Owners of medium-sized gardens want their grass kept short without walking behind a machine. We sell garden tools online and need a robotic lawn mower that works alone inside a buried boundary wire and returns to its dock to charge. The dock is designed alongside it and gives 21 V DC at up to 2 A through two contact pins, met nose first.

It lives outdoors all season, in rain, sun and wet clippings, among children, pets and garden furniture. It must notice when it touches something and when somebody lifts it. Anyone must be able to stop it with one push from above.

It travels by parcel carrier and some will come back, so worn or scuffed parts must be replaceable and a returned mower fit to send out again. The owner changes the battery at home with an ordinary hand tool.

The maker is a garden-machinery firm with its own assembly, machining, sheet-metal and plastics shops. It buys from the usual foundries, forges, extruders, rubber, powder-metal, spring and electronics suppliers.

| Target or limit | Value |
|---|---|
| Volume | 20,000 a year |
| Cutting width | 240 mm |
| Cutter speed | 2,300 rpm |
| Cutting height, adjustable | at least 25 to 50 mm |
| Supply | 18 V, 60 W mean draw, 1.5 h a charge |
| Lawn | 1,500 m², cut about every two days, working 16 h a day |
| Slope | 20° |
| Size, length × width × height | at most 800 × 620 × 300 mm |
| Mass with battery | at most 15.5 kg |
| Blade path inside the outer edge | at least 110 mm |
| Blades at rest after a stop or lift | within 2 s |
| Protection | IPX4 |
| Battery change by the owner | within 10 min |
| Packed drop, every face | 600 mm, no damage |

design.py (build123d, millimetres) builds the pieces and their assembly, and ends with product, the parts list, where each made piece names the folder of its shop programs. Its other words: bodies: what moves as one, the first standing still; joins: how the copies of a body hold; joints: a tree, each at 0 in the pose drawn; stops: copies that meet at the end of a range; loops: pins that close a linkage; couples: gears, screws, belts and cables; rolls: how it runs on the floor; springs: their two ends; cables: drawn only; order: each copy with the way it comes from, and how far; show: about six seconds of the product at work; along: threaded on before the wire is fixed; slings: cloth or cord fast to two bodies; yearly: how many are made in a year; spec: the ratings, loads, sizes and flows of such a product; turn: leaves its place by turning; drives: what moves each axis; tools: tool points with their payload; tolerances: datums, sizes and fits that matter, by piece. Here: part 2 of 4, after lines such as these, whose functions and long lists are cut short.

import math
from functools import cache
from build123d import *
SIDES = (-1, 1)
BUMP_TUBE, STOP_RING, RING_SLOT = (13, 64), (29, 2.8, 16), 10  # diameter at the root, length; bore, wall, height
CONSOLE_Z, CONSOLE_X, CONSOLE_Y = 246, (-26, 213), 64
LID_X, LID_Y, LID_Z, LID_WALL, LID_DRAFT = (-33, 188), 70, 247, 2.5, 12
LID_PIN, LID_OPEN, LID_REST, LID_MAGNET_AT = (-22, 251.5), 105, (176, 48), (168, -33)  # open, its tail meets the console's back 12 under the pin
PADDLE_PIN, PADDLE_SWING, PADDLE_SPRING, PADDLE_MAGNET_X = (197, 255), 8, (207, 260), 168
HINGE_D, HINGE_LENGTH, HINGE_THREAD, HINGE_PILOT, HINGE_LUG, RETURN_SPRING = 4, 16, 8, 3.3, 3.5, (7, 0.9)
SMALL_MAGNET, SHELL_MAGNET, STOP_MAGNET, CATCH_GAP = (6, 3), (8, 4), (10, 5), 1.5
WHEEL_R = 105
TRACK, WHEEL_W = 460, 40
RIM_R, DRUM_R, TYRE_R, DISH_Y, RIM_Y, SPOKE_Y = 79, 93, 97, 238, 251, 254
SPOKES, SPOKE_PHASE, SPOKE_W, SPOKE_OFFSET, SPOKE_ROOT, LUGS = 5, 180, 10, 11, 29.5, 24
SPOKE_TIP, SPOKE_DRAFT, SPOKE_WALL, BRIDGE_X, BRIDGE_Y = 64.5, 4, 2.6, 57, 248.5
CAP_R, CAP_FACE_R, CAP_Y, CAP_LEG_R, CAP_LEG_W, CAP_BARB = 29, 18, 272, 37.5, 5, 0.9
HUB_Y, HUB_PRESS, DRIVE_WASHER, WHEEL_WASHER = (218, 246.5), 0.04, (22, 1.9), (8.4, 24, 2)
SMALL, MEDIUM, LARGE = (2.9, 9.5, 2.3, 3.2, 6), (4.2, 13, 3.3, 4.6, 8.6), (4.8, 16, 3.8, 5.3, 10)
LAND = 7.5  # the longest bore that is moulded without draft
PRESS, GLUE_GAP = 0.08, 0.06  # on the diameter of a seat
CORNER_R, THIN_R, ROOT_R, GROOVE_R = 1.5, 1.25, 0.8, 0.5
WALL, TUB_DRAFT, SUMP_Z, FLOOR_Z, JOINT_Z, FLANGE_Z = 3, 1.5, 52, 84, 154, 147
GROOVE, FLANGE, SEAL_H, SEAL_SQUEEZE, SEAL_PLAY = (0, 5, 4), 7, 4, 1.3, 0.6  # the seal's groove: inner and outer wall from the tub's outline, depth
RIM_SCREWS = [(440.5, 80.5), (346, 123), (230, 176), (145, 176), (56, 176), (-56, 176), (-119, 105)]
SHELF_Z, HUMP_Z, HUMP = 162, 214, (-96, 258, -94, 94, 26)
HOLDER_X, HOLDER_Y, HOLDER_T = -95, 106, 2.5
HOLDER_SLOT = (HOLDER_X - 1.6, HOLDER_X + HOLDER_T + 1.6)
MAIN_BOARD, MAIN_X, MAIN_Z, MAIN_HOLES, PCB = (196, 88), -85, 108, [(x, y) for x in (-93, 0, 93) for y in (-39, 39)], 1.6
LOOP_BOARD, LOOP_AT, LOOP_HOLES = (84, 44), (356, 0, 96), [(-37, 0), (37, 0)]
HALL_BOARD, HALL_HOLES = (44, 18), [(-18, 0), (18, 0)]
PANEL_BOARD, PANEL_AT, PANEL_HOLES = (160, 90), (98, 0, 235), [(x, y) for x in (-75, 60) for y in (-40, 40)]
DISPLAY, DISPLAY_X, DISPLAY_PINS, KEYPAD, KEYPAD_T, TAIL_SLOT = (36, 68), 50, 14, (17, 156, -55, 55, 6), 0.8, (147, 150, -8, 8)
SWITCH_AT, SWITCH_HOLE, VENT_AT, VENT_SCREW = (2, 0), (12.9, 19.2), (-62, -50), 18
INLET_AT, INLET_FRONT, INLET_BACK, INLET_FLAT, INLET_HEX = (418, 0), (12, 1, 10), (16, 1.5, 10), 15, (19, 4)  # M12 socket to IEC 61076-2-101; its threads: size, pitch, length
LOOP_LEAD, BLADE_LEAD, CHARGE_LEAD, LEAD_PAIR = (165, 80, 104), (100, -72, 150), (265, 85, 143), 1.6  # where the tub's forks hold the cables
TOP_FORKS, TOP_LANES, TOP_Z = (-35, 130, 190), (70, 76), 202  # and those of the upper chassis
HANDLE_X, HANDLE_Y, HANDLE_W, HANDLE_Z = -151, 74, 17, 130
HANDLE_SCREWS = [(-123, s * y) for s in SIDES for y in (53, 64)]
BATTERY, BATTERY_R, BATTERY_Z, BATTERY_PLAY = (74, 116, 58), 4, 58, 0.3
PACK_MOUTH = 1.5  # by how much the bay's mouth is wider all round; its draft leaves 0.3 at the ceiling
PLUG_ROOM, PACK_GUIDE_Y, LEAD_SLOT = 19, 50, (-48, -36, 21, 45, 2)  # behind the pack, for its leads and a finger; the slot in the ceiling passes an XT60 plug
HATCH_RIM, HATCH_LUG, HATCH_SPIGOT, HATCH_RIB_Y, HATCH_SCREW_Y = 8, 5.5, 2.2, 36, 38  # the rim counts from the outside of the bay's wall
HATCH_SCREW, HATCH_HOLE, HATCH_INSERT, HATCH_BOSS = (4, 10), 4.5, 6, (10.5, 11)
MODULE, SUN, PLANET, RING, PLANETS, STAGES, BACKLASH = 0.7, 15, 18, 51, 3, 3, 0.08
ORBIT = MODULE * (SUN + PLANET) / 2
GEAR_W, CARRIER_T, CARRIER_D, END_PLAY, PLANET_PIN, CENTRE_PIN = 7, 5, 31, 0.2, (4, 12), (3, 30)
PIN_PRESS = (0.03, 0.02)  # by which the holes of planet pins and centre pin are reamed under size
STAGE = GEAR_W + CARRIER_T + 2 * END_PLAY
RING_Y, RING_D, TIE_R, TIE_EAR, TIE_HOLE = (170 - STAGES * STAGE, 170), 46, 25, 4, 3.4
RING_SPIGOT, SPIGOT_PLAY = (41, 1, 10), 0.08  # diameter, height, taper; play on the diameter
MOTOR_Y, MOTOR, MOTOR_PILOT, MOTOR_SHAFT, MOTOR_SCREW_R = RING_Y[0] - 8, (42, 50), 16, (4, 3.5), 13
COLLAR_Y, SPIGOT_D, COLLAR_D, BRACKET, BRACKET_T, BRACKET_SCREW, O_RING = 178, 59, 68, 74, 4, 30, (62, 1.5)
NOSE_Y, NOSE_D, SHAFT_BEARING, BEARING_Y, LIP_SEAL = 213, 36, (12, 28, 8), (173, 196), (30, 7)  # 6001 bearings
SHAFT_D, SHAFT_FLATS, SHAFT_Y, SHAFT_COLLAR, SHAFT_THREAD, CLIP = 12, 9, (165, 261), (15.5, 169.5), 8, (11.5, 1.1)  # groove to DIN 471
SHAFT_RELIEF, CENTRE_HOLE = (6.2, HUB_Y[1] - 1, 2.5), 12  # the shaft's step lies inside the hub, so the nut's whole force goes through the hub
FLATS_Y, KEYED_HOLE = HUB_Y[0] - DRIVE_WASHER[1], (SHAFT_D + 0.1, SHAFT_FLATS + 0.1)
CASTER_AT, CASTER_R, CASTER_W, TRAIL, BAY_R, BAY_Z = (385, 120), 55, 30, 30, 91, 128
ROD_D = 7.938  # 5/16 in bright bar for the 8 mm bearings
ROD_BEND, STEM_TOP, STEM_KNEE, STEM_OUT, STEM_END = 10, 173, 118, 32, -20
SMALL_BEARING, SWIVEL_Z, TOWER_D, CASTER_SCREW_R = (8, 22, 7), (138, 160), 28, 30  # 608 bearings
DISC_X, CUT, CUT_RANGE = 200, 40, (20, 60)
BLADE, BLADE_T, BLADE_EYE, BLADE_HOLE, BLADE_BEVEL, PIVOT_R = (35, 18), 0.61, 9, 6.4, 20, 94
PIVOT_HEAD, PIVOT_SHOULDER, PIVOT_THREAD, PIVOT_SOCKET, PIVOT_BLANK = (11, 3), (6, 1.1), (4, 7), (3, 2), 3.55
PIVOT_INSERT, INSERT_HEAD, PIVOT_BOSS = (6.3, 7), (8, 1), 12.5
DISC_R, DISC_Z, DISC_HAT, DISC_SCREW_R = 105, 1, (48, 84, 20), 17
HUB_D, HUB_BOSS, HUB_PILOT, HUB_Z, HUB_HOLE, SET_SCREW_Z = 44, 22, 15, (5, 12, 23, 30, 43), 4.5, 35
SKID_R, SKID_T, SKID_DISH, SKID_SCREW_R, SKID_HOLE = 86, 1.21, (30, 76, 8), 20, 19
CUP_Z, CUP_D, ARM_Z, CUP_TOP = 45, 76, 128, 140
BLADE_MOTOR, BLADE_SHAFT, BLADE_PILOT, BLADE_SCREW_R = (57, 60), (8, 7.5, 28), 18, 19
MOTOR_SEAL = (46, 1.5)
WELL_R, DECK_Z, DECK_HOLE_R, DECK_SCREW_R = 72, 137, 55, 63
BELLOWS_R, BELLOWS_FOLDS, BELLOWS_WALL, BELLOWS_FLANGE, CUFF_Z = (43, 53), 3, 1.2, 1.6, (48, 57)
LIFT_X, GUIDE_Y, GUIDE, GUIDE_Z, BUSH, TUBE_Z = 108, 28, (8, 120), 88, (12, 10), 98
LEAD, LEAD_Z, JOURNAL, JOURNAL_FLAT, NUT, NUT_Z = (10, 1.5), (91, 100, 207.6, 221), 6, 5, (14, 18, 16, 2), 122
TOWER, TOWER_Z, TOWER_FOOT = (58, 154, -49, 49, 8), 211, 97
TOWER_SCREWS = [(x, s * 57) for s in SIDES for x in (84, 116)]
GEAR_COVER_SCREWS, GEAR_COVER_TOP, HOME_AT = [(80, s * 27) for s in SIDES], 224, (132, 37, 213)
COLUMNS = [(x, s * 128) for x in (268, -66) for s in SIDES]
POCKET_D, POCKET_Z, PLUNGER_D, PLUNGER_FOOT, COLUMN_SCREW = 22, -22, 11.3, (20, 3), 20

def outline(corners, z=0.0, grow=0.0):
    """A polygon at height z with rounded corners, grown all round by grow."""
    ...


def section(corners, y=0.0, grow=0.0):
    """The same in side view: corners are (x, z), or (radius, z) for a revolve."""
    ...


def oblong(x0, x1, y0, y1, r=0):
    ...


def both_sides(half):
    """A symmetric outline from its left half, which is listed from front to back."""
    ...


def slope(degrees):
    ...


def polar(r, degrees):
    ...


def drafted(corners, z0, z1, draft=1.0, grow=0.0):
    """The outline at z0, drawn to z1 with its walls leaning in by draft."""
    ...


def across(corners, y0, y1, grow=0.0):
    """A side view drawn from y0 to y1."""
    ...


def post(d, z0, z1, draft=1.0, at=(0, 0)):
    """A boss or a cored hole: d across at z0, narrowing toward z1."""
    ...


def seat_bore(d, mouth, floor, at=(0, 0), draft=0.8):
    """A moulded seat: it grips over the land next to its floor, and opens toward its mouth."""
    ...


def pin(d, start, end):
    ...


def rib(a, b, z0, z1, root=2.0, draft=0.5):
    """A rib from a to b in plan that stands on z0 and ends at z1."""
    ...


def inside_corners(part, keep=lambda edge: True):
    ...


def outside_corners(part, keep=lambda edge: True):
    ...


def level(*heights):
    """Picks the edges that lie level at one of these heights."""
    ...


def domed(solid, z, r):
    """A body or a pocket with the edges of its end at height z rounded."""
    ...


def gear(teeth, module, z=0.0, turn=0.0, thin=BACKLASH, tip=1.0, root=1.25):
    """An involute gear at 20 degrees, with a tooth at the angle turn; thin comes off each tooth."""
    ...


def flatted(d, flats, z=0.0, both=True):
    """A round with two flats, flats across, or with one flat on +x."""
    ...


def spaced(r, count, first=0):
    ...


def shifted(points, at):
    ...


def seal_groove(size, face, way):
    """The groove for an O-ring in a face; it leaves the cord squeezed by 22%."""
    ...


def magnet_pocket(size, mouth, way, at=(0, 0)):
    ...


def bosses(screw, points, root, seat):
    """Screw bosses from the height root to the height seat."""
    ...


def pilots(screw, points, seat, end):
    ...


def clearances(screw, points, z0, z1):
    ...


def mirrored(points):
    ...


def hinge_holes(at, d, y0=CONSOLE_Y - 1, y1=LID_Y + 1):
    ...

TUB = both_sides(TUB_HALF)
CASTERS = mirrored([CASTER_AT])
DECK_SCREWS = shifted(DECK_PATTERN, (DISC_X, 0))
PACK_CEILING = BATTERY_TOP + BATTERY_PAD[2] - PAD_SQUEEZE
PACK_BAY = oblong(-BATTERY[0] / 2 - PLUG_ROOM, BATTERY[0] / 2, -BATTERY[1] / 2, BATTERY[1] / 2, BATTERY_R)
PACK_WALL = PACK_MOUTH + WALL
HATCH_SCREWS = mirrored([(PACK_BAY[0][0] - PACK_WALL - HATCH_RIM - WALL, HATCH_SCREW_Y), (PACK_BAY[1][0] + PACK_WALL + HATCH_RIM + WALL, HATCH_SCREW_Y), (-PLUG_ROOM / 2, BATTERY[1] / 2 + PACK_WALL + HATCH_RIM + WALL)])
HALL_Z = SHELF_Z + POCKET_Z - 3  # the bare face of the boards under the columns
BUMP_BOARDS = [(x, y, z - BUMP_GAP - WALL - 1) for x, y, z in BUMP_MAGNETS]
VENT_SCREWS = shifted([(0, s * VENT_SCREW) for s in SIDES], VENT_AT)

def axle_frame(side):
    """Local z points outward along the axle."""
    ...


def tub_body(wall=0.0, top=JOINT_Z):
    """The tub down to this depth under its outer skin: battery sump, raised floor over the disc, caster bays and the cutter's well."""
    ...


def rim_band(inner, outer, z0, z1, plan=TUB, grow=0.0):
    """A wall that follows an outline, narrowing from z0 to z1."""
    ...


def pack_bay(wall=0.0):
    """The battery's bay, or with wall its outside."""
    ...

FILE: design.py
def pack_housing():
    """The bay as it stands in the tub, on the ridge over the groove of the hatch's seal, with the bosses of the hatch's inserts."""
    ridge, (boss, high) = SUMP_Z + GROOVE[2] + WALL, HATCH_BOSS
    with BuildPart() as housing:
        add([pack_bay(WALL), domed(drafted(PACK_BAY, SUMP_Z, ridge, 1, PACK_WALL + HATCH_RIM), ridge, CORNER_R)])
        fillet(inside_corners(housing.part), CORNER_R)
        add([post(boss, SUMP_Z, SUMP_Z + high, 1, p) for p in HATCH_SCREWS])
    return housing.part


def pack_room():
    """The bay between its two guides, whose slanted ends lead the pack in."""
    rear, front = PACK_BAY[0][0] - PACK_WALL, -BATTERY[0] / 2 - BATTERY_PLAY
    slant = across([(rear, BATTERY_Z + 2), (front, BATTERY_Z + 18), (front, PACK_CEILING + 1), (rear, PACK_CEILING + 1)], -BATTERY[1], BATTERY[1])
    with BuildPart() as room:
        add(pack_bay())
        add([rib((rear, s * PACK_GUIDE_Y), (front, s * PACK_GUIDE_Y), PACK_CEILING + 1, BATTERY_Z, 2.6) & slant for s in SIDES], mode=Mode.SUBTRACT)
        fillet(outside_corners(room.part, lambda e: e.center().Z > SUMP_Z + 1), ROOT_R)
    return room.part


def cable_fork(x, lanes, z, wide, root=FLOOR_Z + WALL - 1):
    """A post on floor or ceiling with a slot for each cable, which is pushed in and tied."""
    low, high, way = min(lanes) - wide / 2 - 3, max(lanes) + wide / 2 + 3, math.copysign(1, z - root)
    slots = [drafted(oblong(x - 3, x + 3, y - wide / 2 - 0.05, y + wide / 2 + 0.05), z - way * 3.1, z + way * 6, -1) for y in lanes]
    return drafted(oblong(x - 1.5, x + 1.5, low, high), root, z + way * 5, 0.5).cut(*slots)


def bracket_screws():
    return [(a * BRACKET_SCREW, b * BRACKET_SCREW) for a in SIDES for b in SIDES]


def tub_room():
    """The inside of the tub, round the battery's bay and between the ribs of its floors and walls."""
    floor, sump = FLOOR_Z + WALL, SUMP_Z + WALL
    ribs = [rib((x, s * 60), (x, s * 170), sump - 1, sump + 14, 2.2) for x in (-44, 44) for s in SIDES]
    ribs += [rib((80, s * y), (330, s * y), floor - 1, floor + 9, 2.2) for y in (88, 125) for s in SIDES]
    ribs += [rib((x, s * y), (x, s * 170), floor - 1, floor + 9, 2.2) for x, y in ((135, 70), (200, 70), (265, 46)) for s in SIDES]
    ribs += [rib((x, s * 154), (x, s * 170), floor - 1, FLANGE_Z - 3, 2.8) for x in (100, 165, 230) for s in SIDES]
    with BuildPart() as room:
        add(tub_body(WALL, JOINT_Z + 1))
        add([*ribs, pack_housing()], mode=Mode.SUBTRACT)
        fillet(outside_corners(room.part, lambda e: e.center().Z < JOINT_Z), ROOT_R)
    return room.part


@cache
def make_lower_chassis():
    groove_in, groove_out, groove_deep = GROOVE
    inside, floor, sump = tub_body(WALL / 2), FLOOR_Z + WALL, SUMP_Z + WALL
    guides, loop = mirrored([(LIFT_X, GUIDE_Y)]), shifted(LOOP_HOLES, LOOP_AT)
    ear = lambda s: [(x, s * y, *r) for x, y, *r in ((405, 83), (403, 138, 17), (349, 140), (333, 136), (343, 83))]
    with BuildPart() as tub:
        add(tub_body())
        # rim with the seal's groove, the screw lugs and the ears for casters and handle
        add([drafted(TUB, FLANGE_Z + 3, FLANGE_Z, 1, FLANGE), drafted(TUB, FLANGE_Z + 3, JOINT_Z, 1, FLANGE)])
        fillet(inside_corners(tub.part, level(FLANGE_Z)), CORNER_R)
        add([drafted(plan, FLANGE_Z + 3, FLANGE_Z) for s in SIDES for plan in (ear(s), oblong(-129, -110, *sorted((s * 45, s * 73)), 3))])
        add([post(LARGE[4] + 1, JOINT_Z, JOINT_Z - 16, 1, p) for p in rim_screws()] + bosses(MEDIUM, HANDLE_SCREWS, FLANGE_Z + 3, FLANGE_Z + 13))
        add([rib((-128, s * y), (-114, s * y), FLANGE_Z + 2, JOINT_Z - 0.3, 2.6) for s in SIDES for y in (47, 58.5, 71)])
        # collars and bosses for the wheel drives
        for s in SIDES:
            add([axle_frame(s) * boss for boss in (post(COLLAR_D + 0.6, 160, COLLAR_Y), *bosses(LARGE, bracket_screws(), 160, COLLAR_Y))])
        fillet(inside_corners(tub.part, lambda e: abs(e.center().X) < COLLAR_D and e.center().Z < FLANGE_Z - 3 and abs(e.center().Y) < 166), THIN_R)
        # caster towers on their ears
        add([post(TOWER_D, FLANGE_Z + 3, z, 1, at) for at in CASTERS for z in (SWIVEL_Z[0], SWIVEL_Z[1] + SMALL_BEARING[2])])
        add([rib((x + u, y - math.copysign(v, y)), (x + a, math.copysign(b, y)), FLANGE_Z + 1, 136, 2.6) for x, y in CASTERS for u, v, a, b in ((4, 12, 14, 78), (-8, 10, -38, 82), (-12.5, 0, -51, 120))])
        fillet(inside_corners(tub.part, lambda e: level(FLANGE_Z + 3)(e) and e.is_closed and e.center().X > 0), CORNER_R)
        fillet(inside_corners(tub.part, lambda e: 325 < e.center().X < 420 and 137 < e.center().Z < FLANGE_Z + 0.1), ROOT_R)
        add(tub_room(), mode=Mode.SUBTRACT)
        # slots for the board holder
        slots = [rib((-112, s * (HOLDER_Y + 1.9)), (HOLDER_X + 6, s * (HOLDER_Y + 1.9)), sump - 1, sump + 24, 3) for s in SIDES]
        slots += [rib((x, s * (HOLDER_Y - 6)), (x, s * (HOLDER_Y + 2)), sump - 1, sump + 24, 3) for x in HOLDER_SLOT for s in SIDES]
        # bosses for the height unit, the bellows and the loop board
        posts = [post(14.6, floor - 1, CUT_RANGE[0] + TUBE_Z, 0.6, p) for p in guides] + [post(12.6, floor - 1, LEAD_Z[1], 1, (LIFT_X, 0))]
        posts += bosses(MEDIUM, TOWER_SCREWS, floor - 1, TOWER_FOOT) + bosses(SMALL, loop, floor - 1, LOOP_AT[2]) + bosses(MEDIUM, DECK_SCREWS, DECK_Z - 1, DECK_Z - 12)
        add([r & inside for r in slots] + posts)
        fillet(inside_corners(tub.part, lambda e: level(sump, floor)(e) and e.center().X > HOLDER_X + 10), ROOT_R)
        # forks for the loop board's cable, the blade motor's cable and the charging leads
        forks = [cable_fork(LOOP_LEAD[0], [LOOP_LEAD[1]], LOOP_LEAD[2], 3)]
        for (x, y, z), wide in ((BLADE_LEAD, 6), (CHARGE_LEAD, 2 * LEAD_PAIR + 2)):
            forks += [cable_fork(x, [y], z, wide), rib((x - 7, y), (x + 7, y), floor - 1, z - 10, 2.6)]
        add(forks)
        # the battery's bay, with the slot for its leads, the groove of the hatch's seal and the seats of the inserts
        groove = rim_band(groove_in, groove_out, SUMP_Z, SUMP_Z + groove_deep, PACK_BAY, PACK_WALL).solid()
        holes = [pack_room(), drafted(oblong(*LEAD_SLOT), PACK_CEILING, PACK_CEILING + WALL, -3), domed(groove, SUMP_Z + groove_deep, GROOVE_R)]
        for p in HATCH_SCREWS:
            holes += [post(HATCH_SCREW[0] + 1, SUMP_Z, SUMP_Z + HATCH_INSERT, 0, p), post(HATCH_HOLE, SUMP_Z + HATCH_INSERT, SUMP_Z + HATCH_BOSS[1] - 2.5, 2, p)]
        # holes
        holes += [post(GUIDE[0] - PRESS, GUIDE_Z + 14, CUT_RANGE[0] + TUBE_Z, -0.8, p) for p in guides] + [post(GUIDE[0] - PRESS, GUIDE_Z + 14, GUIDE_Z, 0, p) for p in guides] + [post(JOURNAL + 0.2, LEAD_Z[1], LEAD_Z[0] - 1, 0, (LIFT_X, 0))]
        holes += pilots(MEDIUM, TOWER_SCREWS, TOWER_FOOT, floor - 1) + pilots(SMALL, loop, LOOP_AT[2], floor) + pilots(MEDIUM, DECK_SCREWS, DECK_Z, DECK_Z - 9.8)
        holes += pilots(LARGE, rim_screws(), JOINT_Z, JOINT_Z - 14) + pilots(MEDIUM, HANDLE_SCREWS, FLANGE_Z, FLANGE_Z + 11)
        holes += [post(2 * DECK_HOLE_R, DECK_Z + 1, DECK_Z - WALL - 1, 0, (DISC_X, 0)), domed(rim_band(groove_in, groove_out, JOINT_Z, JOINT_Z - groove_deep).solid(), JOINT_Z - groove_deep, GROOVE_R)]
        holes += [Solid.extrude(Pos(*INLET_AT) * flatted(INLET_BACK[0] + 0.2, INLET_FLAT + 0.2, FLOOR_Z, both=False), (0, 0, WALL))]
        for at in CASTERS:
            bore, width = SMALL_BEARING[1] - PRESS, SMALL_BEARING[2]
            holes += [post(bore, SWIVEL_Z[0], SWIVEL_Z[0] + width, 0, at), post(bore, SWIVEL_Z[1], SWIVEL_Z[1] + width, 0, at), post(bore - 2.2, SWIVEL_Z[1], SWIVEL_Z[0] + width, 0.6, at)]
        for s in SIDES:
            holes += [axle_frame(s) * hole for hole in (post(SPIGOT_D + 0.8, COLLAR_Y, 152, 0.6), *pilots(LARGE, bracket_screws(), COLLAR_Y, COLLAR_Y - 13))]
        add(holes, mode=Mode.SUBTRACT)
    return tub.part


def rim_screws():
    return mirrored(RIM_SCREWS)


@cache
def make_chassis_seal():
    """Flat ring of closed-cell EPDM foam; the tongue of the upper chassis squeezes it by a third."""
    groove_in, groove_out, groove_deep = GROOVE
    with BuildPart() as seal:
        extrude(outline(TUB, JOINT_Z - groove_deep, groove_out - SEAL_PLAY), SEAL_H)
        extrude(outline(TUB, JOINT_Z - groove_deep, groove_in + SEAL_PLAY), SEAL_H, mode=Mode.SUBTRACT)
    return seal.part


def console_plan(rear_r=1):
    return both_sides([(CONSOLE_X[1], CONSOLE_Y, 6), (CONSOLE_X[0], CONSOLE_Y, rear_r)])


@cache
def cap_body(wall=0.0):
    """The upper chassis down to this depth under its outer skin: shelf, hump and console."""
    low, shelf, top = JOINT_Z - bool(wall), SHELF_Z - wall, CONSOLE_Z - wall
    console = domed(drafted(console_plan(2 + wall), top, HUMP_Z - 8, -1.5, -wall), top, CORNER_R) if wall else drafted(console_plan(), top, HUMP_Z - 8, -1.5)
    with BuildPart() as body:
        add(domed(drafted(oblong(*HUMP), low + 2, HUMP_Z - wall, 3, -wall), HUMP_Z - wall, 9 - wall))
        add([domed(drafted(TUB, low, shelf, 2, -wall), shelf, WALL - wall / 2), console])
        fillet(inside_corners(body.part), CORNER_R + wall)
    return body.part


def column_screws():
    return [(x, y + s * COLUMN_SCREW) for x, y in COLUMNS for s in SIDES]


def hall_screws():
    return [p for at in COLUMNS for p in shifted(HALL_HOLES, at)]


def hinge_lugs(at):
    """The two lugs of the console that take a flap's pivot screws."""
    x, z = at
    rear, front, top = x - HINGE_LUG, x + HINGE_LUG + 1, z + HINGE_LUG + 0.5
    shape = [(rear - 0.2, CONSOLE_Z - 1), (front + 0.2, CONSOLE_Z - 1), (front, top, HINGE_LUG), (rear, top, HINGE_LUG)]
    return [across(shape, 0, s * CONSOLE_Y) & drafted(oblong(x - 9, x + 9, *sorted((s * (CONSOLE_Y - 14.5), s * CONSOLE_Y))), CONSOLE_Z - 1, z + 5, 0.6) & drafted(console_plan(), CONSOLE_Z - 1, z + 5, 0.6) for s in SIDES]


def hinge_cores(at):
    x, z = at
    return [drafted(oblong(x - 0.9, x + 2.3, *sorted((s * (CONSOLE_Y - 12), s * (CONSOLE_Y - WALL - 2.1)))), CONSOLE_Z - WALL - CORNER_R, z - HINGE_D) for s in SIDES]


HINGE_Y = LID_Y - 1.5  # the outer end of the pivot screws


def hinge_seats(at):
    """The screw forms its thread in the pilot hole, and its plain shank bears in the wider mouth."""
    tip = HINGE_Y - HINGE_LENGTH
    return hinge_holes(at, HINGE_PILOT, tip - 0.7, CONSOLE_Y) + hinge_holes(at, HINGE_D + 0.05, tip + HINGE_THREAD, CONSOLE_Y + 1)


def stop_ring(x, y, z):
    """The wall in which a tube of the roof floats. Its slots drain it, and leave a knock from ahead or behind to buffer and handle."""
    bore, wall, high = STOP_RING
    slots = drafted(oblong(x - bore, x + bore, y - RING_SLOT / 2, y + RING_SLOT / 2), z - 1, z + high, -1)
    return (post(bore + 2 * wall, z - 1, z + high, 0.6, (x, y)) - post(bore, z - 1, z + high, -0.6, (x, y)) - slots).solids()


@cache
def make_upper_chassis():
    groove_in, groove_out, groove_deep = GROOVE
    under, ceiling, inside = SHELF_Z - WALL, CONSOLE_Z - WALL, cap_body(WALL / 2)
    panel, catch = shifted(PANEL_HOLES, PANEL_AT), CONSOLE_Z - CATCH_GAP
    with BuildPart() as cap:
        add(cap_body())
        add([drafted(TUB, JOINT_Z, JOINT_Z + WALL, 1, FLANGE), *[post(LARGE[4] + 2, JOINT_Z, JOINT_Z + WALL, 1, p) for p in rim_screws()]])
        fillet(inside_corners(cap.part, level(JOINT_Z + WALL)), CORNER_R)
        add(cap_body(WALL), mode=Mode.SUBTRACT)
        add(rim_band(groove_in + 1.2, groove_out - 1.2, JOINT_Z, JOINT_Z - groove_deep + SEAL_H - SEAL_SQUEEZE))
        # ribs under the shelf and in the hump
        ribs = [rib((x, s * 80), (x, s * 170), HUMP_Z, JOINT_Z + 1, 3) for x in (-20, 40, 100, 160, 220) for s in SIDES]
        ribs += [rib((264, s * 60), (445, s * 60), under + 1, JOINT_Z + 1, 2.2) for s in SIDES] + [rib((x, -170), (x, 170), under + 1, JOINT_Z + 1, 2.2) for x in (305, 360)]
        add([part for r in ribs for part in (r & inside).solids()])
        fillet(inside_corners(cap.part, lambda e: e.center().Z > JOINT_Z + 1.5), ROOT_R)
        posts, holes = [rib((x, s * (HOLDER_Y - 6)), (x, s * (HOLDER_Y + 2)), under + 1, under - 10, 3) for x in HOLDER_SLOT for s in SIDES], []
        # column pockets, and bosses for their caps and sensor boards
        posts += [post(POCKET_D + 6, under + 1, SHELF_Z + POCKET_Z - 2, 1, at) for at in COLUMNS] + [rib(*shifted(HALL_HOLES, at), under + 1, HALL_Z + 1.5, 4.4) for at in COLUMNS]
        posts += bosses(SMALL, column_screws(), under + 1, SHELF_Z - 10) + bosses(SMALL, hall_screws(), under + 1, HALL_Z)
        # at nose and tail, a stop ring over the bosses of a collision sensor
        for x, y, z in BUMP_BOARDS:
            screws = shifted([p[::-1] for p in HALL_HOLES], (x, y))
            posts += [*stop_ring(x, y, z + WALL + 1), *bosses(SMALL, screws, z + 2, z), *bosses(SMALL, screws, z + WALL, z + 9.8)]
            holes += pilots(SMALL, screws, z, z + 8.5)
        # forks for the sensor cables, and the seat of the lid's catch
        posts += [cable_fork(x, [s * y for y in TOP_LANES], TOP_Z, 3, HUMP_Z - WALL + 1) for x in TOP_FORKS for s in SIDES] + [post(9.6, ceiling + 1, catch - SMALL_MAGNET[1], 1, LID_REST)]
        posts += bosses(SMALL, panel, ceiling + 1, PANEL_AT[2]) + bosses(SMALL, VENT_SCREWS, HUMP_Z - 1, HUMP_Z - 10) + hinge_lugs(LID_PIN) + hinge_lugs(PADDLE_PIN)
        add(posts)
        fillet(inside_corners(cap.part, level(under, SHELF_Z, HUMP_Z - WALL, HUMP_Z, ceiling)), ROOT_R)
        holes += [domed(post(POCKET_D + 0.5, SHELF_Z, SHELF_Z + POCKET_Z, 0.7, at), SHELF_Z + POCKET_Z, ROOT_R) for at in COLUMNS]
        holes += pilots(SMALL, column_screws(), SHELF_Z, SHELF_Z - 8) + pilots(SMALL, hall_screws(), HALL_Z, under - 1)
        holes += pilots(SMALL, panel, PANEL_AT[2], ceiling + 1) + pilots(SMALL, VENT_SCREWS, HUMP_Z, HUMP_Z - 8) + clearances(LARGE, rim_screws(), JOINT_Z, JOINT_Z + WALL)
        # openings for the display, the keypad's tail, the switch and the vent
        windows = [oblong(DISPLAY_X - DISPLAY[0] / 2 - 0.5, DISPLAY_X + DISPLAY[0] / 2 + 0.5, -DISPLAY[1] / 2 - 0.5, DISPLAY[1] / 2 + 0.5, 1), oblong(*TAIL_SLOT, 1),
                   oblong(SWITCH_AT[0] - SWITCH_HOLE[0] / 2, SWITCH_AT[0] + SWITCH_HOLE[0] / 2, -SWITCH_HOLE[1] / 2, SWITCH_HOLE[1] / 2)]
        holes += [drafted(window, ceiling, CONSOLE_Z, -1) for window in windows]
        holes += [post(8, HUMP_Z, HUMP_Z - WALL, 0, VENT_AT), *hinge_seats(LID_PIN), *hinge_seats(PADDLE_PIN)]
        holes += [*hinge_cores(LID_PIN), *hinge_cores(PADDLE_PIN), magnet_pocket(SMALL_MAGNET, catch, -1, LID_REST)]
        add(holes, mode=Mode.SUBTRACT)
    return cap.part


@cache
def make_handle():
    """Carrying handle: an open channel under the two ears at the tail of the tub."""
    front = -116
    plan = [(HANDLE_X + HANDLE_W, HANDLE_Y - 30, 8), (front, HANDLE_Y - 30, 4), (front, HANDLE_Y, 4), (HANDLE_X, HANDLE_Y, 16)]
    with BuildPart() as handle:
        add(domed(drafted(both_sides(plan), FLANGE_Z, HANDLE_Z, 2), HANDLE_Z, CORNER_R))
        add(drafted(both_sides(plan), FLANGE_Z, HANDLE_Z + WALL, 2, -WALL), mode=Mode.SUBTRACT)
        add([drafted(oblong(-129.5, front - 1.5, *sorted((s * (HANDLE_Y - 28.5), s * (HANDLE_Y - 1.5))), 1), HANDLE_Z + 1, FLANGE_Z) for s in SIDES])
        add([rib((HANDLE_X + 2, y), (HANDLE_X + HANDLE_W - 2, y), HANDLE_Z + 2, FLANGE_Z) for y in (-30, -10, 10, 30)])
        fillet(inside_corners(handle.part), CORNER_R)
        add([domed(post(9, HANDLE_Z, FLANGE_Z - WALL, 1, p), FLANGE_Z - WALL, 0.3) for p in HANDLE_SCREWS] + clearances(MEDIUM, HANDLE_SCREWS, FLANGE_Z - WALL, FLANGE_Z), mode=Mode.SUBTRACT)
    return handle.part


@cache
def make_vent_cover():
    with BuildPart() as cover:
        extrude(outline(oblong(-6, 6, -VENT_SCREW - 5, VENT_SCREW + 5, 5.9)), 2.5, taper=1)
        add(post(24, 0, 6, 3))
        add([post(19.5, 0, 3.8, 3), across([(-14, 0), (14, 0), (14, 1.5), (-14, 1.5)], -4, 4) & drafted(oblong(-15, 15, -3, 3), 0, 1.5, 3)], mode=Mode.SUBTRACT)
        add(clearances(SMALL, [(0, s * VENT_SCREW) for s in SIDES], 0, 3), mode=Mode.SUBTRACT)
    return cover.part


@cache
def make_battery_hatch():
    """Its spigot centres it in the bay, its ribs carry the pack, and its tongue squeezes the seal by a third; it fits either way round."""
    (rear, _, _), (front, side, _) = PACK_BAY[0], PACK_BAY[2]
    spigot, root = PACK_MOUTH - BATTERY_PLAY, SUMP_Z - 1
    with BuildPart() as hatch:
        add([drafted(PACK_BAY, SUMP_Z, SUMP_Z - WALL, 1, PACK_WALL + HATCH_RIM), *[post(2 * HATCH_LUG, SUMP_Z, SUMP_Z - WALL, 1, p) for p in HATCH_SCREWS]])
        fillet(inside_corners(hatch.part), CORNER_R)
        add(rim_band(spigot - HATCH_SPIGOT, spigot, SUMP_Z, BATTERY_Z, PACK_BAY))
        chamfer(hatch.faces().sort_by(Axis.Z)[-1].outer_wire().edges(), 0.6)
        add([rib((rear, y), (front, y), root, BATTERY_Z, 2.2) for y in (-HATCH_RIB_Y, 0, HATCH_RIB_Y)] + [rib((-PLUG_ROOM / 2, -side), (-PLUG_ROOM / 2, side), root, BATTERY_Z, 2.2)])
        fillet(inside_corners(hatch.part, lambda e: abs(e.center().Y) < side and rear < e.center().X < front), ROOT_R)
        add(rim_band(GROOVE[0] + 1.2, GROOVE[1] - 1.2, SUMP_Z, SUMP_Z + GROOVE[2] - SEAL_H + SEAL_SQUEEZE, PACK_BAY, PACK_WALL))
        add([post(HATCH_HOLE, SUMP_Z, SUMP_Z - WALL, 0, p) for p in HATCH_SCREWS], mode=Mode.SUBTRACT)
    return hatch.part


@cache
def make_hatch_seal():
    """Flat ring of closed-cell EPDM foam; its adhesive back keeps it in the tub's groove when the hatch is off."""
    groove_in, groove_out, groove_deep = GROOVE
    with BuildPart() as seal:
        extrude(outline(PACK_BAY, SUMP_Z + groove_deep, PACK_WALL + groove_out - SEAL_PLAY), -SEAL_H)
        extrude(outline(PACK_BAY, SUMP_Z + groove_deep, PACK_WALL + groove_in + SEAL_PLAY), -SEAL_H, mode=Mode.SUBTRACT)
    return seal.part


@cache
def make_board_holder():
    """Frame behind the main board; local z points forward, and the origin lies behind the board's middle."""
    low, high, stand = SUMP_Z + WALL - MAIN_Z, SHELF_Z - WALL - 0.2 - MAIN_Z, MAIN_X - HOLDER_X
    with BuildPart() as holder:
        extrude(outline(oblong(-HOLDER_Y, HOLDER_Y, low, high, 2)), HOLDER_T, taper=0.6)
        add([drafted(oblong(x - 34, x + 34, -26, 26, 8), 0, HOLDER_T, -3) for x in (-47, 47)], mode=Mode.SUBTRACT)
        add([rib((-93, y), (93, y), 1, 6) for y in (-39, 39)] + [rib((x, -39), (x, 39), 1, 6) for x in (-93, 0, 93)])
        add(bosses(SMALL, MAIN_HOLES, 1, stand))
        add(pilots(SMALL, MAIN_HOLES, stand, 1.2), mode=Mode.SUBTRACT)
    return holder.part


def bare_board(size, holes):
    with BuildPart() as board:
        extrude(outline(oblong(-size[0] / 2, size[0] / 2, -size[1] / 2, size[1] / 2, 2)), PCB)
        with Locations(*holes):
            Hole(SMALL[3] / 2)
    return board.part


@cache
def make_main_board():
    return bare_board(MAIN_BOARD, MAIN_HOLES)

@cache
def make_panel_board():
    return bare_board(PANEL_BOARD, PANEL_HOLES)


@cache
def make_loop_board():
    return bare_board(LOOP_BOARD, LOOP_HOLES)


@cache
def make_hall_board():
    return bare_board(HALL_BOARD, HALL_HOLES)


# ---- Wheel drives; local z runs outward along the axle
TIE_SCREWS = spaced(TIE_R, 3, 90)
PLANET_AT = spaced(ORBIT, PLANETS)
MOTOR_SCREWS = spaced(MOTOR_SCREW_R, 3, 30)
PINION_BORE = [size + GLUE_GAP for size in MOTOR_SHAFT]  # the flat drives, and retaining compound keeps the pinion on


def stage_y(k):
    """Where the gears of stage k begin."""
    return RING_Y[0] + END_PLAY + k * STAGE


def ring_lip(z0, z1):
    """Three arcs that centre the ring gear, with its ears between them."""
    lip = post(RING_D + 4.4, z0, z1, 1) - post(RING_D + 0.1, z0, z1, -1)
    return lip.cut(*[post(2 * TIE_EAR + 5, z0, z1, -1, p) for p in TIE_SCREWS])


def ring_outline():
    with BuildSketch() as plan:
        Circle(RING_D / 2)
        with Locations(*TIE_SCREWS):
            Circle(TIE_EAR)
        fillet(plan.vertices().filter_by(lambda v: abs(math.hypot(v.X, v.Y) - RING_D / 2) < 0.01 and abs(v.Y) > 0.01), 1.5)
    return plan.face()


def ring_teeth():
    return gear(RING, MODULE, 0, 180 / RING, -BACKLASH, 1.25, 0.8)


def ring_spigot(face):
    d, high, taper = RING_SPIGOT
    return post(d, face, face - high, taper)


def ring_recess(face):
    d, high, taper = RING_SPIGOT
    return post(d + SPIGOT_PLAY, face, face - high - 0.2, taper)


@cache
def make_ring_gear():
    """Its spigot centres it in the recess of the ring gear before it, or of the motor adapter."""
    with BuildPart() as ring_gear:
        extrude(ring_outline(), STAGE)
        with Locations(*TIE_SCREWS):
            Hole(TIE_HOLE / 2)
        add(ring_spigot(0))
        add(ring_recess(STAGE), mode=Mode.SUBTRACT)
        extrude(ring_teeth(), STAGE, both=True, mode=Mode.SUBTRACT)
    return ring_gear.part


@cache
def make_planet():
    with BuildPart() as planet:
        extrude(gear(PLANET, MODULE), GEAR_W, dir=(0, 0, 1))
        Hole((PLANET_PIN[0] + 0.1) / 2)
    return planet.part


@cache
def make_motor_pinion():
    with BuildPart() as pinion:
        extrude(gear(SUN, MODULE), GEAR_W, dir=(0, 0, 1))
        extrude(flatted(*PINION_BORE, both=False), GEAR_W, dir=(0, 0, 1), mode=Mode.SUBTRACT)
    return pinion.part


@cache
def make_sun_carrier():
    """Planet carrier with the next stage's sun on its back."""
    with BuildPart() as carrier:
        add(post(CARRIER_D, 0, CARRIER_T, 0))
        extrude(gear(SUN, MODULE, CARRIER_T), GEAR_W + END_PLAY, dir=(0, 0, 1))
        Hole((CENTRE_PIN[0] + 0.1) / 2)
        with Locations(*PLANET_AT):
            Hole((PLANET_PIN[0] - PIN_PRESS[0]) / 2)
    return carrier.part


@cache
def make_output_carrier():
    thick = SHAFT_COLLAR[1] - SHAFT_Y[0]
    with BuildPart() as carrier:
        add(post(CARRIER_D, 0, thick, 0))
        extrude(flatted(SHAFT_D + 0.05, SHAFT_FLATS + 0.05), thick, dir=(0, 0, 1), mode=Mode.SUBTRACT)
        with Locations(*PLANET_AT):
            Hole((PLANET_PIN[0] - PIN_PRESS[0]) / 2)
    return carrier.part


@cache
def make_motor_adapter():
    """Closes the gear case and carries the motor."""
    face = RING_Y[0]
    with BuildPart() as adapter:
        add([post(RING_D + 4.4, face, face - 3), *[post(2 * TIE_EAR + 0.6, face, face - 3, 1, p) for p in TIE_SCREWS]])
        add([post(MOTOR_PILOT + 5, face - 2, MOTOR_Y), *[post(10, face - 2, MOTOR_Y, 1, p) for p in MOTOR_SCREWS]])
        add(post(MOTOR[0] - 0.5, face - 2, MOTOR_Y) - post(MOTOR[0] - 7, face - 2, MOTOR_Y, -1))
        add(ring_recess(face) - post(MODULE * (RING - 2), face, face - 2, -1), mode=Mode.SUBTRACT)
        add([post(MOTOR_PILOT + 0.15, MOTOR_Y, face, 0.6), *[post(6.4, face, MOTOR_Y + 3, 1, p) for p in MOTOR_SCREWS]], mode=Mode.SUBTRACT)
        add([post(3.4, face, MOTOR_Y, 0, p) for p in MOTOR_SCREWS] + [post(TIE_HOLE, face, face - 3, 0, p) for p in TIE_SCREWS], mode=Mode.SUBTRACT)
    return adapter.part


@cache
def make_drive_bracket():
    """Flange, spigot and nose; the nose holds both bearings and the lip seal."""
    face, top = RING_Y[1], COLLAR_Y + BRACKET_T
    (_, seat, width), (seal_d, seal_w) = SHAFT_BEARING, LIP_SEAL
    with BuildPart() as bracket:
        add([drafted(oblong(-BRACKET / 2, BRACKET / 2, -BRACKET / 2, BRACKET / 2, 7), COLLAR_Y, top), post(SPIGOT_D, COLLAR_Y, face), ring_lip(face, face - 2)])
        add(domed(post(SPIGOT_D - 6, top, face + 3), face + 3, CORNER_R), mode=Mode.SUBTRACT)
        add(post(NOSE_D, face + 2, NOSE_Y, 0.8))
        fillet(inside_corners(bracket.part, level(face + 3)), CORNER_R)
        gusset = rib((16, 0), (33, 0), face + 2, NOSE_Y - 8, 2.8) & across([(10, face + 2), (26, face + 2), (28, COLLAR_Y + 1), (35, top - 1), (15, NOSE_Y - 7), (10, NOSE_Y - 7)], -3, 3)
        with PolarLocations(0, 6):
            add(gusset)
        fillet(inside_corners(bracket.part, lambda e: e.center().Z > face + 1 and not level(COLLAR_Y)(e)), ROOT_R)
        add([post(8, face + 2, top - 0.5, 1, p) for p in TIE_SCREWS])
        add([*seat_bore(seat - PRESS, face, BEARING_Y[0] + width, draft=4), *seat_bore(seat - PRESS, NOSE_Y - seal_w, BEARING_Y[1], draft=10), post(seal_d - 0.1, NOSE_Y - seal_w, NOSE_Y, -1.2)], mode=Mode.SUBTRACT)
        add(post(seat - 1.6, BEARING_Y[1], BEARING_Y[0] + width, 1.5), mode=Mode.SUBTRACT)
        add([post(4, face, face + 6, 0, p) for p in TIE_SCREWS] + [post(3.4, face + 6, face + 9, 2, p) for p in TIE_SCREWS] + clearances(LARGE, bracket_screws(), COLLAR_Y, top), mode=Mode.SUBTRACT)
        add(seal_groove(O_RING, COLLAR_Y, 1), mode=Mode.SUBTRACT)
    return bracket.part


CLIP_Y = BEARING_Y[1] + SHAFT_BEARING[2] + 0.05


def shaft_profile():
    r, (start, end), (collar, collar_y), thread = SHAFT_D / 2, SHAFT_Y, SHAFT_COLLAR, SHAFT_THREAD / 2
    groove = [(r, CLIP_Y), (CLIP[0] / 2, CLIP_Y), (CLIP[0] / 2, CLIP_Y + CLIP[1]), (r, CLIP_Y + CLIP[1])]
    relief, step, wide = SHAFT_RELIEF
    return [(r - 0.5, start), (r, start + 0.5), (r, collar_y), (collar / 2, collar_y), (collar / 2, BEARING_Y[0]), (r, BEARING_Y[0]), *groove,
            (r, step - 0.5), (r - 0.5, step), (relief / 2, step), (relief / 2, step + wide), (thread, step + wide), (thread, end - 0.8), (thread - 0.8, end)]


@cache
def make_wheel_shaft():
    with BuildPart() as shaft:
        revolve(section([(0, SHAFT_Y[0]), *shaft_profile(), (0, SHAFT_Y[1])]), Axis.Z)
        add([across(oblong(*sorted((s * SHAFT_FLATS / 2, s * 9)), z0, z1), -9, 9) for s in SIDES for z0, z1 in ((SHAFT_Y[0], SHAFT_COLLAR[1]), (FLATS_Y, HUB_Y[1]))], mode=Mode.SUBTRACT)
        add(post(CENTRE_PIN[0] - PIN_PRESS[1], SHAFT_Y[0], SHAFT_Y[0] + CENTRE_HOLE, 0), mode=Mode.SUBTRACT)
    return shaft.part


WHEEL_Y = (TRACK / 2 - WHEEL_W / 2, TRACK / 2 + WHEEL_W / 2)
DRUM_Y = (WHEEL_Y[0] + 3, WHEEL_Y[1] - 3)
SNAP_ANGLE = 180 / SPOKES


def wheel_sections(wall=0.0):
    """The wheel's face before its windows are sunk, or with wall the back of its dish, from the middle outward."""
    seat, (low, high) = HUB_Y[1], DRUM_Y
    if not wall:
        return [(0, seat), (13, seat, 1), (14, RIM_Y), (RIM_R - 1, RIM_Y), (RIM_R, high, CORNER_R), (DRUM_R, high), (DRUM_R + 0.6, low), (0, low)]
    dish, rim = DISH_Y - wall, RIM_Y - wall
    return [(0, seat - wall), (16, seat - wall, 2), (17, rim, CORNER_R), (CAP_R - 2.5, rim, CORNER_R), (CAP_R - 0.5, dish), (RIM_R - 7.7, dish, 2), (RIM_R - 4.7, rim, 1), (RIM_R - 2.7, rim, 1), (RIM_R - 2, high - wall, 2),
            (DRUM_R - wall, high - wall, CORNER_R), (DRUM_R - wall + 0.6, low), (0, low)]


def spoke_crest():
    """The side view of a spoke along +x, where it stands above the rim."""
    return across([(SPOKE_ROOT, RIM_Y - 1), (SPOKE_ROOT + 2.5, SPOKE_Y), (SPOKE_TIP, SPOKE_Y), (SPOKE_TIP + 6.5, RIM_Y - 1)], -18, 18)


def spoke_bar(y, wall=0.0):
    return drafted(oblong(14, RIM_R + 2, y - SPOKE_W / 2, y + SPOKE_W / 2), SPOKE_Y + 1, DISH_Y - 5, -SPOKE_DRAFT, -wall)


def spoke_bridge(wall=0.0):
    return drafted(oblong(BRIDGE_X, RIM_R + 2, -SPOKE_OFFSET - wall, SPOKE_OFFSET + wall), BRIDGE_Y - wall, DISH_Y - 5, -SPOKE_DRAFT, -wall)


def wheel_windows():
    """The slot between the two bars along +x, which their bridge closes at the rim, and the window up to the next spoke."""
    top, pitch = SPOKE_Y + 0.5, 360 / SPOKES
    rise = (top - DISH_Y) / (RIM_Y - DISH_Y)
    trough = section([(CAP_R + 2, DISH_Y), (RIM_R - 10, DISH_Y), (RIM_R - 10 + 3.5 * rise, top), (CAP_R + 2 - 2 * rise, top)])
    sector = lambda first, angle: Rot(0, 0, first) * Solid.revolve(trough, angle, Axis.Z)
    bars = [spoke_bar(s * SPOKE_OFFSET) for s in SIDES]
    cuts = sector(-25, 50).cut(*bars, spoke_bridge()), sector(12, pitch - 24).cut(bars[1], Rot(0, 0, pitch) * bars[0])
    pockets = [max(cut.solids(), key=lambda solid: solid.is_inside((*polar(45, angle), RIM_Y))) for cut, angle in zip(cuts, (0, pitch / 2))]
    return [pocket.fillet(THIN_R, outside_corners(pocket, lambda e: not level(top)(e))) for pocket in pockets]


def spoke_core():
    """The hollow behind two bars and their bridge; it opens into the grooves behind the hub and the rim."""
    low, root, top, start = DISH_Y - 5, RIM_Y - WALL - 0.4, SPOKE_Y - SPOKE_WALL, 20
    side = across([(start, low), (start, root), (SPOKE_ROOT + 1.6, root, 2), (SPOKE_ROOT + 4.2, top, 3), (SPOKE_TIP - 0.8, top, 3), (RIM_R, RIM_Y - 9), (RIM_R, low)], -30, 30)
    cores = [(spoke_bar(s * SPOKE_OFFSET, SPOKE_WALL) & side).solid() for s in SIDES] + [spoke_bridge(SPOKE_WALL)]
    with BuildPart() as core:
        add([part.fillet(THIN_R, outside_corners(part, lambda e: not level(low)(e) and start + 1 < e.center().X < RIM_R - 1)) for part in cores])
        add(post(2 * RIM_R - 7.5, low - 1, SPOKE_Y, 0), mode=Mode.INTERSECT)
    return core.part


def cap_slots(z0, z1):
    return [Rot(0, 0, SNAP_ANGLE + 72 * k) * drafted(oblong(CAP_LEG_R - 3.2, CAP_LEG_R + 0.1, -CAP_LEG_W / 2 - 0.1, CAP_LEG_W / 2 + 0.1), z0, z1, -1) for k in range(SPOKES)]


def on_rib(edge):
    """Picks the edges along the flanks of the wheel's ribs."""
    x, y, z = edge @ 0.5
    return z > HUB_Y[0] + 2 and any(abs(y * math.cos(a) - x * math.sin(a)) < 1.5 for a in (math.radians(SNAP_ANGLE * k) for k in range(SPOKES)))


@cache
def make_wheel():
    windows, core, land = wheel_windows(), spoke_core(), (sum(HUB_Y) - LAND) / 2
    with BuildPart() as room:
        revolve(section(wheel_sections(WALL)), Axis.Z)
        with PolarLocations(0, SPOKES):
            add(core)
        add(post(17.6, HUB_Y[1] - 2, HUB_Y[0], 0.6), mode=Mode.SUBTRACT)
        fillet(outside_corners(room.part, level(HUB_Y[1] - WALL)).filter_by(lambda e: e.radius < 10), CORNER_R)
        with PolarLocations(0, SPOKES):
            add([rib((6, 0), (DRUM_R, 0), SPOKE_Y, HUB_Y[0] + 1, 2.8), rib(polar(CAP_LEG_R + 5, SNAP_ANGLE), polar(DRUM_R, SNAP_ANGLE), SPOKE_Y, HUB_Y[0] + 1, 2.8)], mode=Mode.SUBTRACT)
        fillet(outside_corners(room.part, on_rib), ROOT_R)
    with BuildPart() as wheel:
        revolve(section(wheel_sections()), Axis.Z)
        with PolarLocations(0, SPOKES):
            add(spoke_crest())
        fillet(inside_corners(wheel.part, lambda e: level(RIM_Y)(e) and e.length > 30), CORNER_R)
        with PolarLocations(0, SPOKES):
            add(windows, mode=Mode.SUBTRACT)
        add(room.part, mode=Mode.SUBTRACT)
        # the bore grips the shaft over a land in its middle, and opens toward both ends
        loft([flatted(SHAFT_D + play, SHAFT_FLATS + play, y) for y, play in ((HUB_Y[0], 0.2), (land, -HUB_PRESS), (land + LAND, -HUB_PRESS), (HUB_Y[1], 0.2))], ruled=True, mode=Mode.SUBTRACT)
        add(cap_slots(DISH_Y - 3, DISH_Y + 1.5), mode=Mode.SUBTRACT)
    return wheel.part


@cache
def make_drive_washer():
    """Keyed on the shaft's flats and seated on their shoulders, it gives the hub a whole face to be clamped against."""
    outside, thick = DRIVE_WASHER
    with BuildPart() as washer:
        add(post(outside, 0, thick, 0))
        extrude(flatted(*KEYED_HOLE), thick, dir=(0, 0, 1), mode=Mode.SUBTRACT)
    return washer.part


@cache
def make_tread():
    """Moulded over the wheel's drum: side wall, band, and two staggered rows of lugs."""
    (y0, y1), mid = WHEEL_Y, TRACK / 2
    with BuildPart() as tread:
        revolve(section([(RIM_R, DRUM_Y[1], CORNER_R), (RIM_R - 0.3, DRUM_Y[1] + 1.2), (RIM_R + 0.3, y1), (TYRE_R - 0.4, y1, 3), (TYRE_R, mid), (TYRE_R - 0.4, y0, 2), (DRUM_R - 2, y0), (DRUM_R - 2.1, DRUM_Y[0]), (DRUM_R + 0.6, DRUM_Y[0]), (DRUM_R, DRUM_Y[1])]), Axis.Z)
        lug = [(TYRE_R - 2, -3.8), (WHEEL_R, -2.4, 1), (WHEEL_R, 2.4, 1), (TYRE_R - 2, 3.8)]
        for row, end in enumerate((y0 + 2, y1 - 3)):
            with PolarLocations(0, LUGS, row * 180 / LUGS):
                add(drafted(lug, mid, end, 1))
    return tread.part


@cache
def make_hub_cap():
    hook, strip = DISH_Y - 3, oblong(20, 42, -CAP_LEG_W / 2, CAP_LEG_W / 2)
    leg = [(CAP_R - 2.5, RIM_Y), (CAP_R - 2.5, RIM_Y + 2.5), (CAP_LEG_R - 0.3, RIM_Y + 2.5), (CAP_LEG_R, hook), (CAP_LEG_R + CAP_BARB, hook), (CAP_LEG_R + CAP_BARB, hook - 1), (CAP_LEG_R - 0.8, hook - 4), (CAP_LEG_R - 1.9, hook - 4), (CAP_LEG_R - 2.3, RIM_Y, ROOT_R)]
    with BuildPart() as cap:
        revolve(section([(0, CAP_Y), (CAP_FACE_R, CAP_Y - 0.8, 1), (CAP_R - 1.5, RIM_Y + 9, 6), (CAP_R, RIM_Y), (CAP_R - 2, RIM_Y), (CAP_R - 3.4, RIM_Y + 8.2, 4), (CAP_FACE_R - 1, CAP_Y - 2.8, CORNER_R), (0, CAP_Y - 2)]), Axis.Z)
        with PolarLocations(0, SPOKES, SNAP_ANGLE):
            add(across(leg, -5, 5) & (drafted(strip, hook, RIM_Y + 3, 0.6) + drafted(strip, hook, hook - 5, 1)))
    return cap.part


# ---- Casters
def stem_path():
    return [Vector(*p) for p in ((0, 0, STEM_TOP), (0, 0, STEM_KNEE), (0, STEM_OUT, STEM_KNEE), (-TRAIL, STEM_OUT, CASTER_R), (-TRAIL, STEM_END, CASTER_R))]


@cache
def make_caster_stem():
    with BuildPart() as stem:
        with BuildLine():
            FilletPolyline(*stem_path(), radius=ROD_BEND)
        with BuildSketch(Plane.XY.offset(STEM_TOP)):
            Circle(ROD_D / 2)
        sweep()
        chamfer([face.edges()[0] for face in stem.faces().filter_by(GeomType.PLANE)], 0.5)
    return stem.part


@cache
def make_caster_half():
    """Two of these, face to face, make a caster wheel: each has three screw pockets and three bosses, and three screws go in from one side."""
    r, w, seat, width = CASTER_R, CASTER_W / 2, SMALL_BEARING[1] - PRESS, SMALL_BEARING[2]
    pockets, studs = spaced(CASTER_SCREW_R, 3, 30), spaced(CASTER_SCREW_R, 3, 90)
    with BuildPart() as half:
        revolve(section([(r, 0), (r - 1.5, w, 8), (r - 12, w, 3), (r - 15, w - 3, CORNER_R), (16, w - 3, CORNER_R), (14, w), (seat / 2, w), (seat / 2, w - width), (9.8, w - width), (9.7, 0), (13.3, 0), (13.5, w - 5.5, THIN_R), (r - 14, w - 5.5, 4), (r - 11, w - 2.5, THIN_R), (r - 4.2, w - 2.5, 5), (r - 3, 0)]), Axis.Z)
        add([post(11, w - 4, 0, 1, p) for p in pockets] + bosses(SMALL, studs, w - 4, 0))
        with PolarLocations(0, 6):
            add(drafted(oblong(12.5, r, -0.9, 0.9), w, 0.5, 0.5) & across([(12.5, 0), (r - 1.5, 0), (r - 3, w - 1.2, 6), (r - 11.5, w - 1.2), (r - 14.5, w - 4.2), (12.5, w - 4.2)], -2, 2))
        fillet(inside_corners(half.part, lambda e: e.center().Z > 1 and math.hypot(*tuple(e @ 0.5)[:2]) > 12), ROOT_R)
        add([domed(post(6.6, w, 2.5, 1, p), 2.5, 0.3) for p in pockets] + clearances(SMALL, pockets, 0, 3) + pilots(SMALL, studs, 0, 8.5), mode=Mode.SUBTRACT)
    return half.part


# ---- Cutter; the origin lies on the disc's axis, at the blades' underside
PIVOTS, DISC_SCREWS, SKID_SCREWS, BLADE_SCREWS = spaced(PIVOT_R, 3), spaced(DISC_SCREW_R, 3, 60), spaced(SKID_SCREW_R, 4), spaced(BLADE_SCREW_R, 3)
ARM_X = LIFT_X - DISC_X
HOME_MAGNET = (HOME_AT[0] - DISC_X, HOME_AT[1], CUP_TOP + 6)


@cache
def make_blade():
    """Both long edges are ground, since the disc runs both ways."""
    length, width = BLADE
    land = BLADE_T / slope(BLADE_BEVEL)
    with BuildPart() as blade:
        extrude(outline(oblong(-BLADE_EYE, length - BLADE_EYE, -width / 2, width / 2)), BLADE_T)
        extrude(Plane.YZ * outline([(-width / 2, 0), (width / 2, 0), (width / 2 - land, BLADE_T), (land - width / 2, BLADE_T)]), length, both=True, mode=Mode.INTERSECT)
        Hole(BLADE_HOLE / 2)
    return blade.part


def pivot_profile(shank):
    (head, high), (shoulder, step), (_, long) = PIVOT_HEAD, PIVOT_SHOULDER, PIVOT_THREAD
    neck = [(PIVOT_BLANK / 2, step + 0.7), (shank / 2, step + 0.7)] if shank > PIVOT_BLANK else []
    return [(0, -high), (head / 2 - 0.8, -high), (head / 2, 0.8 - high), (head / 2, 0), (shoulder / 2, 0), (shoulder / 2, step), (PIVOT_BLANK / 2, step), *neck, (shank / 2, step + long - 0.4), (shank / 2 - 0.4, step + long), (0, step + long)]


@cache
def make_pivot_screw():
    """It is fitted with thread lock; its shoulder seats on the end of the disc's insert, brass on steel, and the blade swings on the shoulder."""
    with BuildPart() as screw:
        revolve(section(pivot_profile(PIVOT_THREAD[0])), Axis.Z)
        extrude(outline(spaced(PIVOT_SOCKET[0] / math.sqrt(3), 6), -PIVOT_HEAD[1]), PIVOT_SOCKET[1], mode=Mode.SUBTRACT)
    return screw.part


@cache
def make_disc():
    """The inserts go through it from above: their heads hold them in, and their ends lie flush with its underside."""
    (hat, foot, high), seat, top = DISC_HAT, PIVOT_INSERT[0] - PRESS, DISC_Z + PIVOT_INSERT[1]
    with BuildPart() as disc:
        revolve(section([(HUB_PILOT / 2 + 0.1, high), (hat - 1, high, 5), (foot - 1, DISC_Z, 8), (DISC_R, DISC_Z), (DISC_R - 0.3, DISC_Z + 6), (DISC_R - 2.6, DISC_Z + 6), (DISC_R - 2.9, DISC_Z + 3),
                         (foot, DISC_Z + 3, 5), (hat, high + 3, 8), (HUB_PILOT / 2 + 0.1, high + 3)]), Axis.Z)
        add([post(PIVOT_BOSS, DISC_Z + 2, top, 1, p) for p in PIVOTS])
        add([post(seat, DISC_Z, top, 0, p) for p in PIVOTS] + [post(seat + 0.5, top, top - 0.5, 30, p) for p in PIVOTS] + [post(4.5, high, high + 3, 0, p) for p in DISC_SCREWS], mode=Mode.SUBTRACT)
    return disc.part


def hub_profile():
    stub, shoulder, flange, boss, top = HUB_Z
    r = SMALL_BEARING[0] / 2
    return [(r - 0.3, stub + 0.2), (r, stub + 0.5), (r, shoulder), (6, shoulder), (6, flange - 5), (HUB_PILOT / 2 - 0.5, flange - 5), (HUB_PILOT / 2, flange - 4.5), (HUB_PILOT / 2, flange),
            (HUB_D / 2 - 0.5, flange), (HUB_D / 2, flange + 0.5), (HUB_D / 2, boss - 0.5), (HUB_D / 2 - 0.5, boss), (HUB_BOSS / 2, boss), (HUB_BOSS / 2, top - 0.5), (HUB_BOSS / 2 - 0.5, top)]


@cache
def make_disc_hub():
    """The centre screw draws the floor of its bore against the end of the motor's shaft; the set screw bears on the shaft's flat."""
    stub, top = HUB_Z[0] + 0.2, HUB_Z[-1]
    with BuildPart() as hub:
        revolve(section([(0, stub), *hub_profile(), (0, top)]), Axis.Z)
        add([post(BLADE_SHAFT[0], top, BLADE_SHAFT[2], 0), post(HUB_HOLE, stub, top, 0), pin(5, (0, 0, SET_SCREW_Z), (HUB_BOSS, 0, SET_SCREW_Z))], mode=Mode.SUBTRACT)
        with Locations(*DISC_SCREWS):
            Hole(2)
    return hub.part


@cache
def make_skid_hub():
    low, (_, seat, width) = HUB_Z[0], SMALL_BEARING
    with BuildPart() as hub:
        add([post(2 * SKID_SCREW_R + 8, low, low + 3), post(seat + 6, low, low + width + 2), *bosses(SMALL, SKID_SCREWS, low + 2, low + 10.5)])
        add([post(seat - PRESS, low, low + width, 0), post(SKID_HOLE, low + width, low + width + 2, 0), *pilots(SMALL, SKID_SCREWS, low, low + 9.3)], mode=Mode.SUBTRACT)
    return hub.part


def skid_line(drop=0.0):
    """The plate's upper face, or with drop its lower one, from the middle outward."""
    flat, foot, deep = SKID_DISH
    z, lean = HUB_Z[0] - drop, drop * math.tan(math.atan2(deep, foot - flat) / 2)
    return [(0, z), (flat - lean, z, 10 - drop), (foot - lean, z - deep, 10 + drop), (SKID_R, z - deep)]


@cache
def make_skid_plate():
    with BuildPart() as plate:
        revolve(section([*skid_line(), *skid_line(SKID_T)[::-1]]), Axis.Z)
        Hole(SKID_HOLE / 2)
        with Locations(*SKID_SCREWS):
            Hole(SMALL[3] / 2)
    return plate.part


def cup_r(z):
    return CUP_D / 2 + (z - CUP_Z) * slope(0.8)


@cache
def make_motor_cup():
    """Carries the blade motor; its arm slides on the two rods and rides on the lead screw's nut."""
    rim, tubes = cup_r(ARM_Z) + 5, mirrored([(ARM_X, GUIDE_Y)])
    arm = both_sides([(rim, rim, rim - 0.5), (ARM_X - 11, rim, 14)])
    with BuildPart() as cup:
        add(drafted(arm, ARM_Z, CUP_TOP))
        add([domed(post(2 * cup_r(ARM_Z), ARM_Z, CUP_Z, 0.8), CUP_Z, 3), post(HUB_BOSS + 6, CUP_Z, CUP_Z - 6), *[post(BUSH[0] + 6.4, ARM_Z, TUBE_Z, 0.8, p) for p in tubes]])
        fillet(inside_corners(cup.part, level(ARM_Z)), THIN_R)
        fillet(inside_corners(cup.part), ROOT_R)
        add(drafted(arm, CUP_TOP, ARM_Z + WALL, 1, -2.6), mode=Mode.SUBTRACT)
        add([post(BUSH[0] + 6.4, ARM_Z, CUP_TOP, 0.8, p) for p in tubes] + [post(NUT[0] + 7, ARM_Z, z, 1, (ARM_X, 0)) for z in (NUT_Z + NUT[3], CUP_TOP)])
        add([rib((ARM_X + 7, y), (-math.sqrt((rim - 4) ** 2 - y * y), y), ARM_Z + 2, CUP_TOP - 0.5, 2.2) for y in (-GUIDE_Y + 3, 0, GUIDE_Y - 3)] + [rib((ARM_X, s * 9), (ARM_X, s * (GUIDE_Y - 7)), ARM_Z + 2, CUP_TOP - 0.5, 2.2) for s in SIDES])
        add([post(11, ARM_Z + 2, HOME_MAGNET[2], 1, HOME_MAGNET[:2]), post(14, ARM_Z + 2, CUP_TOP - 0.2, 1, (-DECK_SCREW_R, 0))])
        fillet(inside_corners(cup.part, lambda e: ARM_Z < e.center().Z < CUP_TOP - 1), ROOT_R)
        add([domed(post(2 * cup_r(CUP_TOP) - 5, CUP_TOP + 1, CUP_Z + 3, 0.8), CUP_Z + 3, CORNER_R), post(HUB_BOSS + 2, CUP_Z - 6, CUP_Z), post(BLADE_PILOT + 0.2, CUP_Z, CUP_Z + 3, 0), *[post(4.5, CUP_Z, CUP_Z + 3, 0, p) for p in BLADE_SCREWS]], mode=Mode.SUBTRACT)
        for p in tubes:
            add([*seat_bore(BUSH[0] - PRESS, TUBE_Z, TUBE_Z + BUSH[1], p), *seat_bore(BUSH[0] - PRESS, CUP_TOP, CUP_TOP - BUSH[1], p), post(BUSH[0] - 1.4, CUP_TOP - BUSH[1], TUBE_Z + BUSH[1], 0.8, p)], mode=Mode.SUBTRACT)
        add([*seat_bore(NUT[0], NUT_Z, NUT_Z + NUT[2], (ARM_X, 0)), post(LEAD[0] + 2, NUT_Z, CUP_TOP, 0, (ARM_X, 0)), magnet_pocket(SMALL_MAGNET, HOME_MAGNET[2], -1, HOME_MAGNET[:2]), post(5, HOME_MAGNET[2], ARM_Z + 3, 0.6, HOME_MAGNET[:2])], mode=Mode.SUBTRACT)
        # the motor's seal, and the way for a driver to the rear screw of the bellows
        add([seal_groove(MOTOR_SEAL, CUP_Z + 3, -1), post(9, ARM_Z, CUP_TOP, -1, (-DECK_SCREW_R, 0))], mode=Mode.SUBTRACT)
    return cup.part


def bellows_line():
    """The inner face, from the cuff on the cup up to the deck."""
    small, large = BELLOWS_R
    low, high = CUFF_Z[1] + 1, DECK_Z - CUT - 5
    step = (high - low) / (2 * BELLOWS_FOLDS - 1)
    return [(cup_r(CUFF_Z[0]), CUFF_Z[0]), (cup_r(low), low), *[((large, small)[k % 2], low + (k + 1) * step) for k in range(2 * BELLOWS_FOLDS - 1)]]


def walled(line, wall):
    """The outer face of a thin wall whose inner face is this line."""
    points = [Vector(*p) for p in line]
    ways = [(b - a).normalized() for a, b in zip(points, points[1:])]
    return [tuple(p + Vector(a.Y + b.Y, -a.X - b.X) * (wall / max(1 + a.dot(b), 0.5)))[:2] for p, a, b in zip(points, ways[:1] + ways, ways + ways[-1:])]
